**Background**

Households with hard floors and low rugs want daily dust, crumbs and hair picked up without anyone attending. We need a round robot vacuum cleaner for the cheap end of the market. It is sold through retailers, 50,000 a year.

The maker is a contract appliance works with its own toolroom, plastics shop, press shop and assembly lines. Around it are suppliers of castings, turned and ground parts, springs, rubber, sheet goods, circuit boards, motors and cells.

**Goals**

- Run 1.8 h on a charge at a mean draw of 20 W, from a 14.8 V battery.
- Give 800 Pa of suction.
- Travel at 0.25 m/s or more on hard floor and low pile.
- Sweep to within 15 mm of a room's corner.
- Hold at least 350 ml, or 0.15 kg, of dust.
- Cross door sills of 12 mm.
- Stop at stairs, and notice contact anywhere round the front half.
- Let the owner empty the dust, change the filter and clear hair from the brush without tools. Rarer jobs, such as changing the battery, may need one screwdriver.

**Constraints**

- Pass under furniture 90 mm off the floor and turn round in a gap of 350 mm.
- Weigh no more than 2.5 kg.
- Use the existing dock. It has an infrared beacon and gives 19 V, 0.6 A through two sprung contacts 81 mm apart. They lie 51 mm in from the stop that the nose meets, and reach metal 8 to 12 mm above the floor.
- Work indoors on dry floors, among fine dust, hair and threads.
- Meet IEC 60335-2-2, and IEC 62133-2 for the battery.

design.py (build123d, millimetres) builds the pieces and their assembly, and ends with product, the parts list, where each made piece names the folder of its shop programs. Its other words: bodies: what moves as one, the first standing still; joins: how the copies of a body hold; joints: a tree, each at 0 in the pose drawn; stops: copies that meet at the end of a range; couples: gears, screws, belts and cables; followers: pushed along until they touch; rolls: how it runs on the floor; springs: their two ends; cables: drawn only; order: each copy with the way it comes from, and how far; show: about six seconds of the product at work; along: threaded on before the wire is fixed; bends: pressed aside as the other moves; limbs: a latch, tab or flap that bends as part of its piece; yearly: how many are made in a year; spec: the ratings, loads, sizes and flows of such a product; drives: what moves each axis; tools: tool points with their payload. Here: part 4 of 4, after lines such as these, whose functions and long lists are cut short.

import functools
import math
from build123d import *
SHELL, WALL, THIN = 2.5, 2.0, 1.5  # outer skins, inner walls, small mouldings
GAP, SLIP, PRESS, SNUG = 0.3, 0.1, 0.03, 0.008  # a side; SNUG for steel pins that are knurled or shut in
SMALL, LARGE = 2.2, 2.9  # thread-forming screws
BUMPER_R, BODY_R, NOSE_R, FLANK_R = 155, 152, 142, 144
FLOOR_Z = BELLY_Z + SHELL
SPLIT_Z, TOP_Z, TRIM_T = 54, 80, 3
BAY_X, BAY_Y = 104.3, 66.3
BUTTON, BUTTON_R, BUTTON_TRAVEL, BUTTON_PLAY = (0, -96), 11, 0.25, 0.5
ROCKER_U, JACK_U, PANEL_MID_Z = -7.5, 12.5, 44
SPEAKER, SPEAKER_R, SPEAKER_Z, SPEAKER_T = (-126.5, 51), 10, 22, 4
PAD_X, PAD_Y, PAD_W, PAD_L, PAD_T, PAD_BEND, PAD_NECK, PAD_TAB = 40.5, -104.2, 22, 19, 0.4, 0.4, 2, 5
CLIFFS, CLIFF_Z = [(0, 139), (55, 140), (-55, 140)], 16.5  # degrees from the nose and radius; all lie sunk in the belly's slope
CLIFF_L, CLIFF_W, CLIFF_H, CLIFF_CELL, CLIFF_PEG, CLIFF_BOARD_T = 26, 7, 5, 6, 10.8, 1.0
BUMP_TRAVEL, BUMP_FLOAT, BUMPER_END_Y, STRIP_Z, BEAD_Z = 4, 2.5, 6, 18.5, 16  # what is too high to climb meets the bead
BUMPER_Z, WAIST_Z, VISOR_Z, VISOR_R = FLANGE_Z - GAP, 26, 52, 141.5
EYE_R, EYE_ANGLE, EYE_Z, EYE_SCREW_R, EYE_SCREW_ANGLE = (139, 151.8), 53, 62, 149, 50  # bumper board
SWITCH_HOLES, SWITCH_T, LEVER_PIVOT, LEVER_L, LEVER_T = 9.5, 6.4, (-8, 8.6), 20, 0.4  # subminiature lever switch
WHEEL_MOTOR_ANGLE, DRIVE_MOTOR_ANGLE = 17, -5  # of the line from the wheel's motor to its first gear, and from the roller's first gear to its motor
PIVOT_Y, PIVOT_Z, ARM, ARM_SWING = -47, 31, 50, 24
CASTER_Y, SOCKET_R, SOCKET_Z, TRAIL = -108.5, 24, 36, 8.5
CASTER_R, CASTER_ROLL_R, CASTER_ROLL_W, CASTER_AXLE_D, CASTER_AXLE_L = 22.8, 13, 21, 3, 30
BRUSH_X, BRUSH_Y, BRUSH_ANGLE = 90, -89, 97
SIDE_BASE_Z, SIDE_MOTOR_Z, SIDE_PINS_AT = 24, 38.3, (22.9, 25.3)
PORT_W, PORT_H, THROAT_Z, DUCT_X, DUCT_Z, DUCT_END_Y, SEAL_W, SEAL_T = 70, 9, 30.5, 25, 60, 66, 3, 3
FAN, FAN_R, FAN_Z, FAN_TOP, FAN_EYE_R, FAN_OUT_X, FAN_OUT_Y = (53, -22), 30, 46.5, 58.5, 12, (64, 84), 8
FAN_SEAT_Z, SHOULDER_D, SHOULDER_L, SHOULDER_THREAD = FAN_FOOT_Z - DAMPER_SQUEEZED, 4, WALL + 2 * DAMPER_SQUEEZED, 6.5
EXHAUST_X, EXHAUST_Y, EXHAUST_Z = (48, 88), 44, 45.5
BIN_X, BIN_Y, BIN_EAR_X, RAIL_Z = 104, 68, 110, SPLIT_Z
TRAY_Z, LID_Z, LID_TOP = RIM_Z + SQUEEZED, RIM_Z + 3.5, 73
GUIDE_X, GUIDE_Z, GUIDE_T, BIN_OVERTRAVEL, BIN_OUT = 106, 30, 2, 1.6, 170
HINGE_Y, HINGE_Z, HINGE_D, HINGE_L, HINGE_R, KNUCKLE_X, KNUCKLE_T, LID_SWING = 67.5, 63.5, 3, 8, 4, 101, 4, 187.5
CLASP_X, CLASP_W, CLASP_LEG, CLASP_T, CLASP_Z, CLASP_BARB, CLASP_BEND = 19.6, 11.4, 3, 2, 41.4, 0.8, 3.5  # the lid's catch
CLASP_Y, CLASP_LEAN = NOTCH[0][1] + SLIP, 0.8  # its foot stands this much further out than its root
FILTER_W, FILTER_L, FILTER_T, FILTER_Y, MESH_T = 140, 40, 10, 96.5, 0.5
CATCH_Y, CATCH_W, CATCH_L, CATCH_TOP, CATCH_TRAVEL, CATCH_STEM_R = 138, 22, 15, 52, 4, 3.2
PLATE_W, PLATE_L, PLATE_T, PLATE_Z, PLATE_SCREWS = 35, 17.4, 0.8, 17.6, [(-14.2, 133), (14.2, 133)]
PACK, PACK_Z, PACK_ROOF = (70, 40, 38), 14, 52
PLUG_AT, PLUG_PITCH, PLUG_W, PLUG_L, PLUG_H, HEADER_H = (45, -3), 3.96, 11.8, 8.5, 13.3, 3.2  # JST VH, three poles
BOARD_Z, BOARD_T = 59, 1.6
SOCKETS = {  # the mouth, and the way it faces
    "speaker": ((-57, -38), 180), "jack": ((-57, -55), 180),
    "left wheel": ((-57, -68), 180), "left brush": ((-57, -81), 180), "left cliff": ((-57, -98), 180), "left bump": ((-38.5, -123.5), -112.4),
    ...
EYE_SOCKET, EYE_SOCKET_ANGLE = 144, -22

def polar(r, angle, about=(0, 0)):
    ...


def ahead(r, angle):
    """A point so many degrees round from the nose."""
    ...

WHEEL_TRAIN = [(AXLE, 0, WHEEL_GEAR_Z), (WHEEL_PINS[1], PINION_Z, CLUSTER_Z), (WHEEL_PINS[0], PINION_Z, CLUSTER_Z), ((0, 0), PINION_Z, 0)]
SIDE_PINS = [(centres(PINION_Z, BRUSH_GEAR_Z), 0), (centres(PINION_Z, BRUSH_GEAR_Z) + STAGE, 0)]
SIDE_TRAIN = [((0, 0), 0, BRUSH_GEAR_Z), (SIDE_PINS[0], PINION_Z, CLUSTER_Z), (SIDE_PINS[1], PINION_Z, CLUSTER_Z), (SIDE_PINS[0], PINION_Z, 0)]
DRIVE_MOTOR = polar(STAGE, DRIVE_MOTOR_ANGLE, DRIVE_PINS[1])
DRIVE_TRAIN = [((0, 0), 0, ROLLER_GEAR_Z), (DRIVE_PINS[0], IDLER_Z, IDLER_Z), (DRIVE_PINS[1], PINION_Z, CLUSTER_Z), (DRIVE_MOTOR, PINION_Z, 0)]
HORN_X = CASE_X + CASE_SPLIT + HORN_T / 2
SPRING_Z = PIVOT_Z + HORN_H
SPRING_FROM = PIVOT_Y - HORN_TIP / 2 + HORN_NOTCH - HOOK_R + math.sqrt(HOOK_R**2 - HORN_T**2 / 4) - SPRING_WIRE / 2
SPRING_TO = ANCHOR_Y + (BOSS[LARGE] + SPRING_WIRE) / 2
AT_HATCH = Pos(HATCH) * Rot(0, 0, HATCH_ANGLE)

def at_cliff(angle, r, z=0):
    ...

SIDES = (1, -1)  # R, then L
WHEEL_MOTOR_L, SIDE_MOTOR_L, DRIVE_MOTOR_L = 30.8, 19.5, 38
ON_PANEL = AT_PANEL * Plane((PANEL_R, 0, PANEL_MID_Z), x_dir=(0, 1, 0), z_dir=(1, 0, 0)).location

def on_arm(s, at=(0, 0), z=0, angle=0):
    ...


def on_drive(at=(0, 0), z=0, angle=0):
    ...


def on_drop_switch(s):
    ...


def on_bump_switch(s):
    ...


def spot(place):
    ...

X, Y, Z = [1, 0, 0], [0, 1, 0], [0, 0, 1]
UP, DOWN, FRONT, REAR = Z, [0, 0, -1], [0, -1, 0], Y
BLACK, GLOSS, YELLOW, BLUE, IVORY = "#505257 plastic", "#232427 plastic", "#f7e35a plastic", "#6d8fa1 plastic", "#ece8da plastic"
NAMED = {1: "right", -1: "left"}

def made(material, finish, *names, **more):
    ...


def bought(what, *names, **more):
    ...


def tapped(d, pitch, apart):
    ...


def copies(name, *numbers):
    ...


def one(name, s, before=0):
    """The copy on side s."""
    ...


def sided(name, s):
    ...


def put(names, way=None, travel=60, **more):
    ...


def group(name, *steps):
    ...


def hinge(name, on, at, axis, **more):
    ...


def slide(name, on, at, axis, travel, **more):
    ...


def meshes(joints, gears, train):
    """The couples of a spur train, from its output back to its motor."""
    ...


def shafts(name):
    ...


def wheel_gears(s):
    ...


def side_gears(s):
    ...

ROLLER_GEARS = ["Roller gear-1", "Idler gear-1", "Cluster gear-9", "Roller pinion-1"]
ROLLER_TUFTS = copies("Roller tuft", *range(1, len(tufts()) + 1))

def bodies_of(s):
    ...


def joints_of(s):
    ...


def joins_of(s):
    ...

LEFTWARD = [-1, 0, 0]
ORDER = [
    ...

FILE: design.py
    group("bin", put("Dust bin-1"), put("Inlet flap-1", UP), put("Bin gasket-1", UP, 30), put("@lid", UP, 40), put("Hinge pin-1", X, 20), put("Hinge pin-2", LEFTWARD, 20)),
    put("@bin", REAR, 100), put("@latch", DOWN, 70), put(copies("Plate screw", 1, 2), DOWN, 30),
]
RUN_Z = BOARD_Z + BOARD_T + 2.6  # of the sockets' mouths
CORES = ["red plastic", "black plastic", "white plastic", "yellow plastic", "blue plastic", "green plastic", "orange plastic", "grey plastic"]
RED, DARK = CORES[:1], CORES[1:2]


def cable(d, finishes, *corners, moving="frame", free=0):
    """The cores of a lead from its part to its socket, one for each finish, no bend under 3.6 d. It leaves a moving part in a wide, slack bend at the corner free."""
    at = [Vector(*corner) for corner in corners]
    ways = [(b - a).normalized() for a, b in zip(at, at[1:])]
    spread = d / 2 / math.sin(math.pi / len(finishes)) if finishes[1:] else 0
    run = [(moving, at[0], ways[0])]
    for n, (p, a, b) in enumerate(zip(at[1:], ways, ways[1:]), 1):
        half, r, body = math.radians(a.get_angle(b)) / 2, (10 if n == free else 3.6) * d + spread, moving if n <= free else "frame"
        middle = [(body, p + (b - a).normalized() * r * (1 / math.cos(half) - 1), (a + b).normalized())]
        run += [(body, p - a * r * math.tan(half), a), *(middle if n != free else []), ("frame" if n == free else body, p + b * r * math.tan(half), b)]
    run.append(("frame", at[-1], ways[-1]))
    cores = []
    for k, finish in enumerate(finishes):
        aside, before, through = Plane((0, 0, 0), z_dir=ways[0]).from_local_coords(polar(spread, 360 * k / len(finishes))), ways[0], []
        for body, p, way in run:
            aside, before = aside - (before + way) * (aside.dot(way) / (1 + before.dot(way))), way
            through.append([body, [round(v, 2) for v in p + aside], [round(v, 3) for v in way]])
        cores.append({"d": d, "finish": finish, "through": through})
    return cores


def mouth(name, along=0, out=0, z=RUN_Z):
    at, way = SOCKETS[name]
    return (*polar(out, way, polar(along, way + 90, at)), z)


def by_pack(x, y, z):
    return spot(AT_HATCH * Pos(x, y, z))


def cliff_lead(cliff, rise):
    return [spot(at_cliff(*cliff, z)) for z in (CLIFF_Z + CLIFF_H + CLIFF_BOARD_T + 2.9, rise)]


def cables_of(s):
    side, cliff = NAMED[s], CLIFFS[(3 - s) // 2]
    encoder = [spot(on_arm(s, polar(r, WHEEL_MOTOR_ANGLE + 90), -WHEEL_MOTOR_L - 4.5)) for r in (10.7, 16)]
    wheel = lambda along, x, z=RUN_Z: (s * x, mouth(f"{side} wheel", along)[1], z)
    runs = [
        cable(0.9, CORES[:5], *encoder, (s * 80, -41, RUN_Z), wheel(-2, 80), mouth(f"{side} wheel", -2), moving=f"{side} arm", free=2),
        cable(0.8, CORES[:4], *cliff_lead(cliff, 40), (s * 100, -84, RUN_Z), mouth(f"{side} cliff", 0, 29), mouth(f"{side} cliff")),
        cable(1.2, RED if s > 0 else DARK, *[(s * (PAD_X - PAD_W / 2 + 1.7), PAD_Y, z) for z in (FLOOR_Z + PAD_T, 53)], (s * 22, -119.5, 53), (s * 6, -120, 53), (s, -124, 54), mouth("dock", s, 5, 54), mouth("dock", s, 5), mouth("dock", s)),
    ]
    for k, finish in ((1, RED), (-1, DARK)):
        tag = Pos(-4 - 4 * k, -5, SWITCH_T / 2 - 1.2 * s)
        drop, bump = spot(on_drop_switch(s) * tag), spot(on_bump_switch(s) * tag)
        motor = (s * (BRUSH_X - SIDE_PINS[0][0] + 13 * k), BRUSH_Y + 1, SIDE_MOTOR_Z + SIDE_MOTOR_L + 2.5)
        brush, nose = f"{side} brush", f"{side} bump"
        runs += [
            cable(1.2, finish, drop, (*drop[:2], 66), wheel(5 - k, 88 - 3 * k, 66), wheel(5 - k, 76, 66), wheel(5 - k, 66), mouth(f"{side} wheel", 5 - k)),
            cable(1.2, finish, motor, (motor[0], *mouth(brush, s * k)[1:]), mouth(brush, s * k)),
            cable(1.2, finish, bump, (*bump[:2], 52 - 1.5 * k), (s * 64, -124 + k, 52 - 1.5 * k), mouth(nose, -2 * s * k, 7, 52 - 1.5 * k), mouth(nose, -2 * s * k, 7), mouth(nose, -2 * s * k)),
        ]
    return runs


def rear_cables(k, finish):
    """One core each of the roller motor, the jack, the side switch and the speaker."""
    lane = lambda name, along, out, y: [(mouth(name, along, out)[0], y, RUN_Z), mouth(name, along, out), mouth(name, along, -3)]
    tag, top = spot(on_drive(polar(10.85 * k, DRIVE_MOTOR_ANGLE, DRIVE_MOTOR), -DRIVE_MOTOR_L - 3.5)), mouth("roller", k)
    jack, rocker = ([spot(ON_PANEL * Pos(u, 0, -depth - more)) for more in (0, 7)] for u, depth in ((JACK_U + 1.5 * k, 13), (ROCKER_U + 3.5 * k, 17.1)))
    coil, rise, socket = polar(6.5, -32 * k, SPEAKER), (-98, 44 - k), mouth("power switch", PLUG_PITCH / 2 * k, -10)
    return [
        cable(1.4, finish, tag, (top[0], *tag[1:]), (top[0], tag[1], RUN_Z), top),
        cable(1.2, finish, *jack, (*jack[1][:2], RUN_Z), *lane("jack", k, 18 + k, jack[1][1])),
        cable(1.8, RED, *rocker, (*rocker[1][:2], RUN_Z), (socket[0], rocker[1][1], RUN_Z), socket),
        cable(1, finish, (*coil, SPEAKER_Z + SPEAKER_T), (*coil, 32), (*rise, 32), (*rise, RUN_Z), *lane("speaker", k, 8 + k, rise[1])),
    ]


LEADS = [
    *cables_of(1), *cables_of(-1), *rear_cables(1, RED), *rear_cables(-1, DARK),
    cable(1.6, CORES[:3], *[by_pack(x, 1.2 - PACK[1] / 2, PACK_ROOF - 1.8) for x in (-33, PLUG_AT[0])], by_pack(PLUG_AT[0], 2 - PACK[1] / 2, 18), *[by_pack(*PLUG_AT, z) for z in (18, BOARD_Z - HEADER_H - PLUG_H)]),
    cable(1.1, CORES[:4], (FAN[0] - 14, FAN[1], 38), mouth("fan", 0, 10, 38), mouth("fan", 0, 10), mouth("fan")),
    cable(0.8, CORES[:4], *cliff_lead(CLIFFS[0], 29.5), mouth("front cliff", 0, 4.5, 34), mouth("front cliff", 0, 4.5), mouth("front cliff")),
    cable(0.8, CORES, *[(*ahead(EYE_SOCKET, EYE_SOCKET_ANGLE), z) for z in (EYE_Z + BOARD_T + 2.9, 71.5)], (-36, -115, 71.5), mouth("bumper", 0, 4.5, 71.5), mouth("bumper", 0, 4.5), mouth("bumper"), moving="bumper", free=2),
]

product = {
    "name": "Round robot vacuum cleaner, 14.8 V",
    "yearly": 50000,
    "pieces": {
        **made("ABS", BLACK, "Chassis", "Top shell", "Hatch", "Right wheel cover", "Left wheel cover", "Bumper", "Right bumper strip", "Left bumper strip", "Switch panel", "Caster body", "Roller gear case"),
        **made("ABS", "black plastic", "Cliff holder", "Sensor shroud"),
        **made("PA6", BLACK, "Roller gear lid", "Side gear base"),
        **made("acrylic", GLOSS, "Trim plate"),
        **made("ABS", GLOSS, "Right inner case", "Right outer case", "Left inner case", "Left outer case", "Wheel hub", "Side gear case", "Roller core"),
        **made("ABS", "#8d9094 plastic", "Suction duct", "Suction duct lid", "Exhaust duct", "Exhaust duct lid", "Lip retainer"),
        **made("ABS", YELLOW, "Roller guard", "Drive cap", "Idle cap"),
        **made("ABS", "#17506e clear", "Dust bin", "Bin lid", "Lid floor"),
        **made("ABS", BLUE, "Filter frame"),
        **made("PC", GLOSS, "Bumper visor"),
        **made("PC", "clear", "Cliff window", "Button"),
        **made("acetal (POM)", IVORY, "Motor pinion", "Roller pinion", "Wheel gear", "Brush gear", "Idler gear", "Roller gear", "Cluster gear"),
        **made("acetal (POM)", BLACK, "Caster roller", "Caster bush"),
        **made("acetal (POM)", YELLOW, "Bearing block"),
        **made("acetal (POM)", "#8d9094 plastic", "Bin latch"),
        **made("TPU", YELLOW, "Brush hub"),
        **made("TPE", "#7b7c7a plastic", "Tyre", "Guard lip"),
        **made("rubber EPDM", "black rubber", "Rubber strip", "Fan damper", "Inlet flap"),
        **made("foam", "black rubber", "Port gasket", "Fan gasket", "Bin gasket", "Filter gasket", "Battery pad"),
        **made("felt", "grey felt", "Felt washer"),
        **made("fabric", "#8fa6b0 fabric", "Filter mesh"),
        **made("PET", "white plastic", "Rating label"),
        **made("FR4", "green plastic", "Main board", "Bumper board"),
        **made("FR4", "black plastic", "Cliff board"),
        **made("brass C260", "nickel", "Charging pad", set=True),
        **made("steel DC01", "#b9a183 paint", "Latch plate"),
        **made("stainless spring steel 301", "stainless steel", "Bumper spring", flexible=True),
        **made("spring steel", "steel", "Arm spring", "Latch spring"),
        **made("free-cutting steel 11SMnPb30", "steel", "Wheel axle"),
        **made("cold-heading steel C10C", "zinc steel", "Caster stem"),
        **bought("TAPPING 2.2x6.5", "Board screw", "Bumper spring screw", "Case screw", "Plate screw"),
        **bought("TAPPING 2.2x6.5", "Hatch screw", "Strip screw", "Cover screw", "Brush screw", "Guard screw", finish="blackened steel"),
        **bought("TAPPING 2.2x9.5", "Side drive screw", "Bumper board screw"),
        **bought("TAPPING 2.2x13", "Switch screw"),
        **bought("TAPPING 2.9x9.5", "Shell screw", "Speaker screw", "Anchor screw", "Roller drive screw", "Duct screw", "Latch screw", finish="blackened steel"),
        **bought("thread-forming shoulder screw 2.9 x 6.5, shoulder 4 x 4.5, head 7", "Fan screw", material="steel", finish="blackened steel", grams=1.2, threads=[{"male": True, "d": LARGE, "pitch": -1.1, "from": [0, 0, 0], "to": [0, 0, -SHOULDER_THREAD]}]),
        **bought("ISO7045 M3x5 with locking patch", "Wheel motor screw"),
        **bought("ISO7045 M2.5x4 with locking patch", "Roller motor screw"),
        **bought("ISO7045 M2.5x6 with locking patch", "Wheel screw"),
        **bought("ISO7045 M2x4 with locking patch", "Side motor screw"),
        **bought("wide washer DIN 9021, 3.2 x 9 x 0.8", "Washer", material="steel", finish="blackened steel", grams=0.35),
        **bought("ISO2338 2x12", "Gear pin"),
        **bought("hardened steel pin 2 x 10, knurled at one end", "Short gear pin", material="steel", finish="steel", grams=0.25),
        **bought("knurled steel pin 3 x 8", "Hinge pin", material="steel", finish="steel", grams=0.45),
        **bought("steel pin 3 x 30, knurled at its ends", "Caster axle", material="steel", finish="steel", grams=1.7),
        **bought("headed steel pin 3 x 13, knurled at its point", "Roller pin", material="steel", finish="steel", grams=0.8),
        **bought("oiled sintered bronze bush 6 x 9 x 3", "Axle bush", material="sintered bronze", finish="bronze", grams=0.7),
        **bought("oiled sintered bronze bush 10 x 13 x 4", "Drive bush", material="sintered bronze", finish="bronze", grams=1.4),
        **bought("oiled sintered bronze bush 3 x 6 x 5", "Roller bush", material="sintered bronze", finish="bronze", grams=0.7),
        **bought("DC motor 370, 12 V 2 W, 4700 rpm, knurled shaft, with rear shaft", "Wheel motor", finish="zinc steel", grams=36, threads=tapped(3, 0.5, 17)),
        **bought("DC motor 370, 12 V 2 W, 4700 rpm, knurled shaft, with rear shaft", "Wheel rotor", finish="steel", grams=15),
        **bought("DC motor 500, 12 V 1 W, 4800 rpm, knurled shaft", "Side motor", finish="zinc steel", grams=32, threads=tapped(2, 0.4, 17)),
        **bought("DC motor 500, 12 V 1 W, 4800 rpm, knurled shaft", "Side rotor", finish="steel", grams=13),
        **bought("DC motor 385, 14.4 V 7 W, 9000 rpm, knurled shaft", "Roller motor", finish="zinc steel", grams=52, threads=tapped(2.5, 0.45, 16)),
        **bought("DC motor 385, 14.4 V 7 W, 9000 rpm, knurled shaft", "Roller rotor", finish="steel", grams=23),
        **bought("brushless fan motor 14.4 V 9 W, 14000 rpm, with blower and driver", "Fan", finish=GLOSS, grams=75),
        **bought("brushless fan motor 14.4 V 9 W, 14000 rpm, with blower and driver", "Fan impeller", finish=IVORY, grams=22),
        **bought("Hall encoder module 3.3 V for a 370 motor", "Encoder board", finish="green plastic", grams=2),
        **bought("eight-pole ferrite encoder ring 12 x 2 x 2.5", "Encoder magnet", finish="dark grey plastic", grams=1.2),
        **bought("Li-ion battery pack 4S1P 18650, 14.8 V 2600 mAh, with protection board and thermistor", "Battery", finish="#2f7fd0 plastic", grams=195),
        **bought("JST B3P-VH header, 3 poles at 3.96 mm, 10 A", "Battery socket", material="PA6", finish="white plastic", grams=0.9),
        **bought("JST VHR-3N latching plug, 10 A, on the pack's lead", "Battery plug", material="PA6", finish="white plastic", grams=1.2),
        **bought("subminiature lever microswitch 30 V 0.1 A", "Bump switch", "Drop switch", finish="black plastic", grams=1.6),
        **bought("subminiature lever microswitch 30 V 0.1 A", "Bump lever", "Drop lever", finish="stainless steel", grams=0.2),
        **bought("tact switch 6 x 6 x 5, 12 V 50 mA", "Start switch", "Start switch plunger", finish="black plastic", grams=0.15),
        **bought("SWITCH rocker", "Power switch"),
        **bought("JACK 5.5x2.1", "Charging jack"),
        **bought("panel nut M8x1 of the jack", "Jack nut", material="brass", finish="nickel", grams=1, threads=[{"male": False, "d": 8, "pitch": 1, "from": [0, 0, 0], "to": [0, 0, 2]}]),
        **bought("speaker 20 mm, 32 ohm 0.5 W", "Speaker", finish="zinc steel", grams=3),
        **bought("pleated HEPA filter 140 x 40 x 10", "Pleated filter", finish="white plastic", grams=12),
        **bought("bundle of nylon bristles 0.2 x 66", "Side tuft", material="PA6", finish="#3a3d44 plastic", grams=0.4, flexible=True),
        **bought("bundle of nylon bristles 0.15 x 17, with its wire staple", "Roller tuft", material="PA6", finish="#2a2b2c plastic", grams=0.05, flexible=True),
    },
    "bodies": {
        "frame": ["Chassis-1"],
        **bodies_of(1),
        **bodies_of(-1),
        "roller": ["Roller core-1", "Drive cap-1", "Idle cap-1", "Roller pin-1", ROLLER_GEARS[0], *ROLLER_TUFTS],
        "roller second gear": [ROLLER_GEARS[1]],
        "roller first gear": [ROLLER_GEARS[2]],
        "roller rotor": ["Roller rotor-1", ROLLER_GEARS[3]],
        "fan": ["Fan impeller-1"],
        "caster": ["Caster body-1", "Caster stem-1", "Caster axle-1"],
        "caster roller": ["Caster roller-1"],
        "bumper": ["Bumper-1", "Bumper visor-1", "Rubber strip-1", "Bumper board-1", "Sensor shroud-1", "Right bumper strip-1", "Left bumper strip-1", *copies("Bumper board screw", 1, 2), *copies("Strip screw", *range(1, 7))],
        "button": ["Button-1", "Start switch plunger-1"],
        "bin": ["Dust bin-1", "Inlet flap-1", "Bin gasket-1", "Latch plate-1", *copies("Plate screw", 1, 2), *copies("Hinge pin", 1, 2)],
        "bin lid": ["Bin lid-1", "Lid floor-1", "Filter gasket-1", "Filter frame-1", "Filter mesh-1", "Pleated filter-1"],
        "bin latch": ["Bin latch-1", "Washer-4", "Latch screw-1"],
    },
    "joins": [
        *joins_of(1),
        *joins_of(-1),
        *[[tuft, "Roller core-1", "press"] for tuft in ROLLER_TUFTS],  # each tuft is folded round a wire staple that bites into its hole
        *[[f"Cliff holder-{n}", other, "glue"] for n in (1, 2, 3) for other in ("Chassis-1", f"Cliff board-{n}", *copies("Cliff window", 2 * n - 1, 2 * n))],
        *[[part, "Roller gear case-1", "press"] for part in ("Drive bush-1", "Short gear pin-3", "Gear pin-7")],
        ["Roller pinion-1", "Roller rotor-1", "press"], ["Drive cap-1", "Roller core-1", "glue"], ["Idle cap-1", "Roller core-1", "glue"], ["Roller pin-1", "Roller core-1", "press"], ["Roller bush-1", "Bearing block-1", "press"],
        ["Caster stem-1", "Caster body-1", "press"], ["Caster axle-1", "Caster body-1", "press"], ["Caster bush-1", "Chassis-1", "snap"],
        ["Roller guard-1", "Chassis-1", "snap"], ["Power switch-1", "Switch panel-1", "snap"], ["Start switch-1", "Main board-1", "solder"],
        ["Battery socket-1", "Main board-1", "solder"], ["Battery plug-1", "Battery socket-1", "snap"],
        ["Suction duct lid-1", "Suction duct-1", "weld"], ["Exhaust duct lid-1", "Exhaust duct-1", "weld"], ["Bin lid-1", "Lid floor-1", "weld"],
        ["Trim plate-1", "Top shell-1", "glue"], ["Bumper visor-1", "Bumper-1", "glue"], ["Rubber strip-1", "Bumper-1", "glue"], ["Rating label-1", "Hatch-1", "glue"], ["Battery pad-1", "Hatch-1", "glue"],
        ["Port gasket-1", "Chassis-1", "glue"], ["Port gasket-2", "Suction duct-1", "glue"], ["Fan gasket-1", "Fan-1", "glue"], ["Bin gasket-1", "Dust bin-1", "glue"], ["Inlet flap-1", "Dust bin-1", "glue"],
        ["Filter frame-1", "Lid floor-1", "snap"], ["Filter mesh-1", "Filter frame-1", "glue"], ["Filter gasket-1", "Lid floor-1", "glue"],
    ],
    "joints": [
        *joints_of(1),
        *joints_of(-1),
        *[hinge(name, "frame", spot(on_drive(shaft[0])), X) for name, shaft in zip(shafts("roller"), DRIVE_TRAIN)],
        hinge("fan", "frame", (*FAN, FAN_Z), Z),
        hinge("caster", "frame", (0, CASTER_Y, SOCKET_Z), Z, holds_by="load"),
        hinge("caster roller", "caster", (0, CASTER_Y + TRAIL, CASTER_ROLL_R), X),
        slide("bumper", "frame", (0, -BUMPER_R, WAIST_Z), Y, [0, BUMP_TRAVEL]),  # it also floats BUMP_FLOAT to each side, where it works the struck side's switch alone
        slide("button", "frame", (*BUTTON, TOP_Z), DOWN, [0, BUTTON_TRAVEL]),
        slide("bin", "frame", (0, BIN_Y, RAIL_Z), Y, [0, BIN_OUT], comes_out=True, after={"bin latch": CATCH_TRAVEL}),
        slide("bin latch", "bin", (0, CATCH_Y, CATCH_TOP), DOWN, [0, CATCH_TRAVEL]),
        hinge("bin lid", "bin", (0, HINGE_Y, HINGE_Z), X, range=[0, LID_SWING], after={"bin latch": CATCH_TRAVEL, "bin": BIN_OUT, "lid catch": CLASP_BEND}, holds_by=["Lid floor-1", "Dust bin-1"]),
    ],
    "limbs": [{"name": "lid catch", "of": "Lid floor-1", "box": [[CLASP_X - CLASP_W, CLASP_Y - SLIP / 2, CLASP_Z - 10], [CLASP_X + CLASP_W, CLASP_Y + 10, TRAY_Z]], "at": [CLASP_X, CLASP_Y + CLASP_T / 2, TRAY_Z], "axis": X, "range": [0, CLASP_BEND]}],
    "stops": [
        *[{"joint": f"{NAMED[s]} arm", "at": ARM_SWING, "between": [sided("outer case", s), "Chassis-1"]} for s in SIDES],
        *[{"joint": f"{NAMED[s]} arm", "at": 0, "between": [sided("inner case", s), "Chassis-1"]} for s in SIDES],
        *[{"joint": "bumper", "at": at, "between": ["Right bumper strip-1", "Chassis-1"]} for at in (0, BUMP_TRAVEL)],
        {"joint": "bin lid", "at": LID_SWING, "between": ["Bin lid-1", "Dust bin-1"]},
        {"joint": "bin latch", "at": 0, "between": ["Washer-4", "Latch plate-1"]},
        {"joint": "bin latch", "at": CATCH_TRAVEL, "between": ["Bin latch-1", "Latch plate-1"]},
    ],
    "couples": [
        *[couple for s in SIDES for couple in meshes(shafts(f"{NAMED[s]} wheel"), wheel_gears(s), WHEEL_TRAIN) + meshes(shafts(f"{NAMED[s]} brush"), side_gears(s), SIDE_TRAIN)],
        *meshes(shafts("roller"), ROLLER_GEARS, DRIVE_TRAIN),
    ],
    "followers": [
        *[{"joint": f"{NAMED[s]} drop lever", "between": [one("Drop lever", s), sided("inner case", s)], "toward": -1} for s in SIDES],
        *[{"joint": f"{NAMED[s]} bump lever", "between": [one("Bump lever", s), "Bumper-1"], "toward": -1} for s in SIDES],
    ],
    "springs": [
        *[{"copy": one("Arm spring", s), "from": [f"{NAMED[s]} arm", [s * HORN_X, SPRING_FROM, SPRING_Z]], "to": ["frame", [s * HORN_X, SPRING_TO, SPRING_Z]]} for s in SIDES],  # from hook to hook
        {"copy": "Latch spring-1", "from": ["bin", [0, CATCH_Y, PLATE_Z]], "to": ["bin latch", [0, CATCH_Y, CATCH_TOP - WALL]]},
    ],
    "bends": [["Bumper spring-1", "Bumper-1"]],
    "drives": [
        *[{"joint": f"{NAMED[s]} wheel", "by": [one("Wheel motor", s), one("Wheel rotor", s)], "rated": 0.11, "peak": 0.33, "speed": 520} for s in SIDES],
        *[{"joint": f"{NAMED[s]} brush", "by": [one("Side motor", s), one("Side rotor", s)], "rated": 0.03, "peak": 0.14, "speed": 780} for s in SIDES],
        {"joint": "roller", "by": ["Roller motor-1", "Roller rotor-1"], "rated": 0.035, "peak": 0.13, "speed": 6840},
        {"joint": "fan", "by": ["Fan-1", "Fan impeller-1"], "rated": 0.004, "peak": 0.008, "speed": 84000},
    ],
    "rolls": {"along": FRONT, "wheels": [["right wheel", "Tyre-1"], ["left wheel", "Tyre-2"], ["caster roller", "Caster roller-1"]]},
    "tools": [{"on": "Dust bin-1", "at": [0, FILTER_Y, THROAT_Z], "payload_kg": 0.15}],
    # Rails: VBAT, 14.8 V, 1.4 A in use and 4.4 A with every drive at its limit, from the pack through a 10 A plug, a 5 A fuse and the side switch, which cuts every drive.
    #   An INA180 reads its current, and an 18 V TVS clamps it. +3V3, 3.3 V 2 A, by an AP63203 from VBAT or CHARGER, each through a diode.
    #   CHARGER, 19 V 0.6 A, from the jack or the dock's pads, each through a diode, damped and clamped by a 20 V TVS.
    # Charging: a MAX1873T holds 0.6 A and 16.8 V by itself, so it wakes a flat pack; the controller can only stop it, when the pack is full or hot.
    # Wheel motors (0.9 A stalled): a DRV8870 each, pulsed to 12 V and limited to 0.6 A; five cores take motor and Hall encoder.
    # Side brush motors (pulsed to 12 V, 0.5 A stalled, one shunt for both) on an AO3400A each, roller motor (cut off at 1.5 A by its shunt) on two, all with diodes; two wires each.
    # Fan (0.6 A): its own driver on VBAT; four cores, with speed command and tacho. Speaker: an AO3400A on +3V3; two wires.
    # Cliff boards and bumper board: on +3V3, emitters switched by an AO3400A, each receiver to an input of its own; four and eight cores.
    # Bump and drop switches: controller inputs with pull-ups; two wires each. Pack: three cores, with its thermistor, to a socket under the main board.
    # Plugs, all JST: VH for pack and side switch; EH for jack and dock (2 poles) and fan (4); ZH for the speaker; PH for brush motors (2), bump switches (3), cliff boards (4), wheels (7) and bumper (8).
    "cables": [core for lead in LEADS for core in lead],
    "order": ORDER,
    "show": [
        {"move": {"button": BUTTON_TRAVEL}, "seconds": 0.3},
        {"move": {"button": 0}, "seconds": 0.2},
        {"move": {"roll": 300, "right brush": 720, "left brush": 720, "roller": 2160, "fan": 7200}, "seconds": 2.5, "steady": True},
        {"move": {"bumper": BUMP_TRAVEL}, "seconds": 0.3},
        {"move": {"roll": 150, "bumper": 0, "caster": 180, "right brush": 1080, "left brush": 1080, "roller": 3240, "fan": 10800}, "seconds": 1.2, "steady": True},
        {"move": {"bin latch": CATCH_TRAVEL}, "seconds": 0.3},
        {"move": {"bin": BIN_OUT}, "seconds": 0.9},
        {"move": {"lid catch": CLASP_BEND}, "seconds": 0.2},
        {"move": {"bin lid": 110}, "seconds": 0.7},
    ],
    "spec": {
        "size": [None, None, TOP_Z], "volts": 14.8, "watts": 20, "run_hours": 1.8,
        "grams": 2200,
        "flows": [  # from the mouth to the filter, and from the filter through the fan
            {"of": "air", "bar": 0.008, "in": [0, BAY_Y - 12, THROAT_Z], "out": [0, FILTER_Y, THROAT_Z], "bore": 8},
            {"of": "air", "bar": 0.008, "in": [DUCT_X, FILTER_Y, LID_Z + 6], "out": [sum(EXHAUST_X) / 2, EXHAUST_Y - 3, EXHAUST_Z + THIN + PORT_H / 2], "bore": 3},
        ],
    },
}
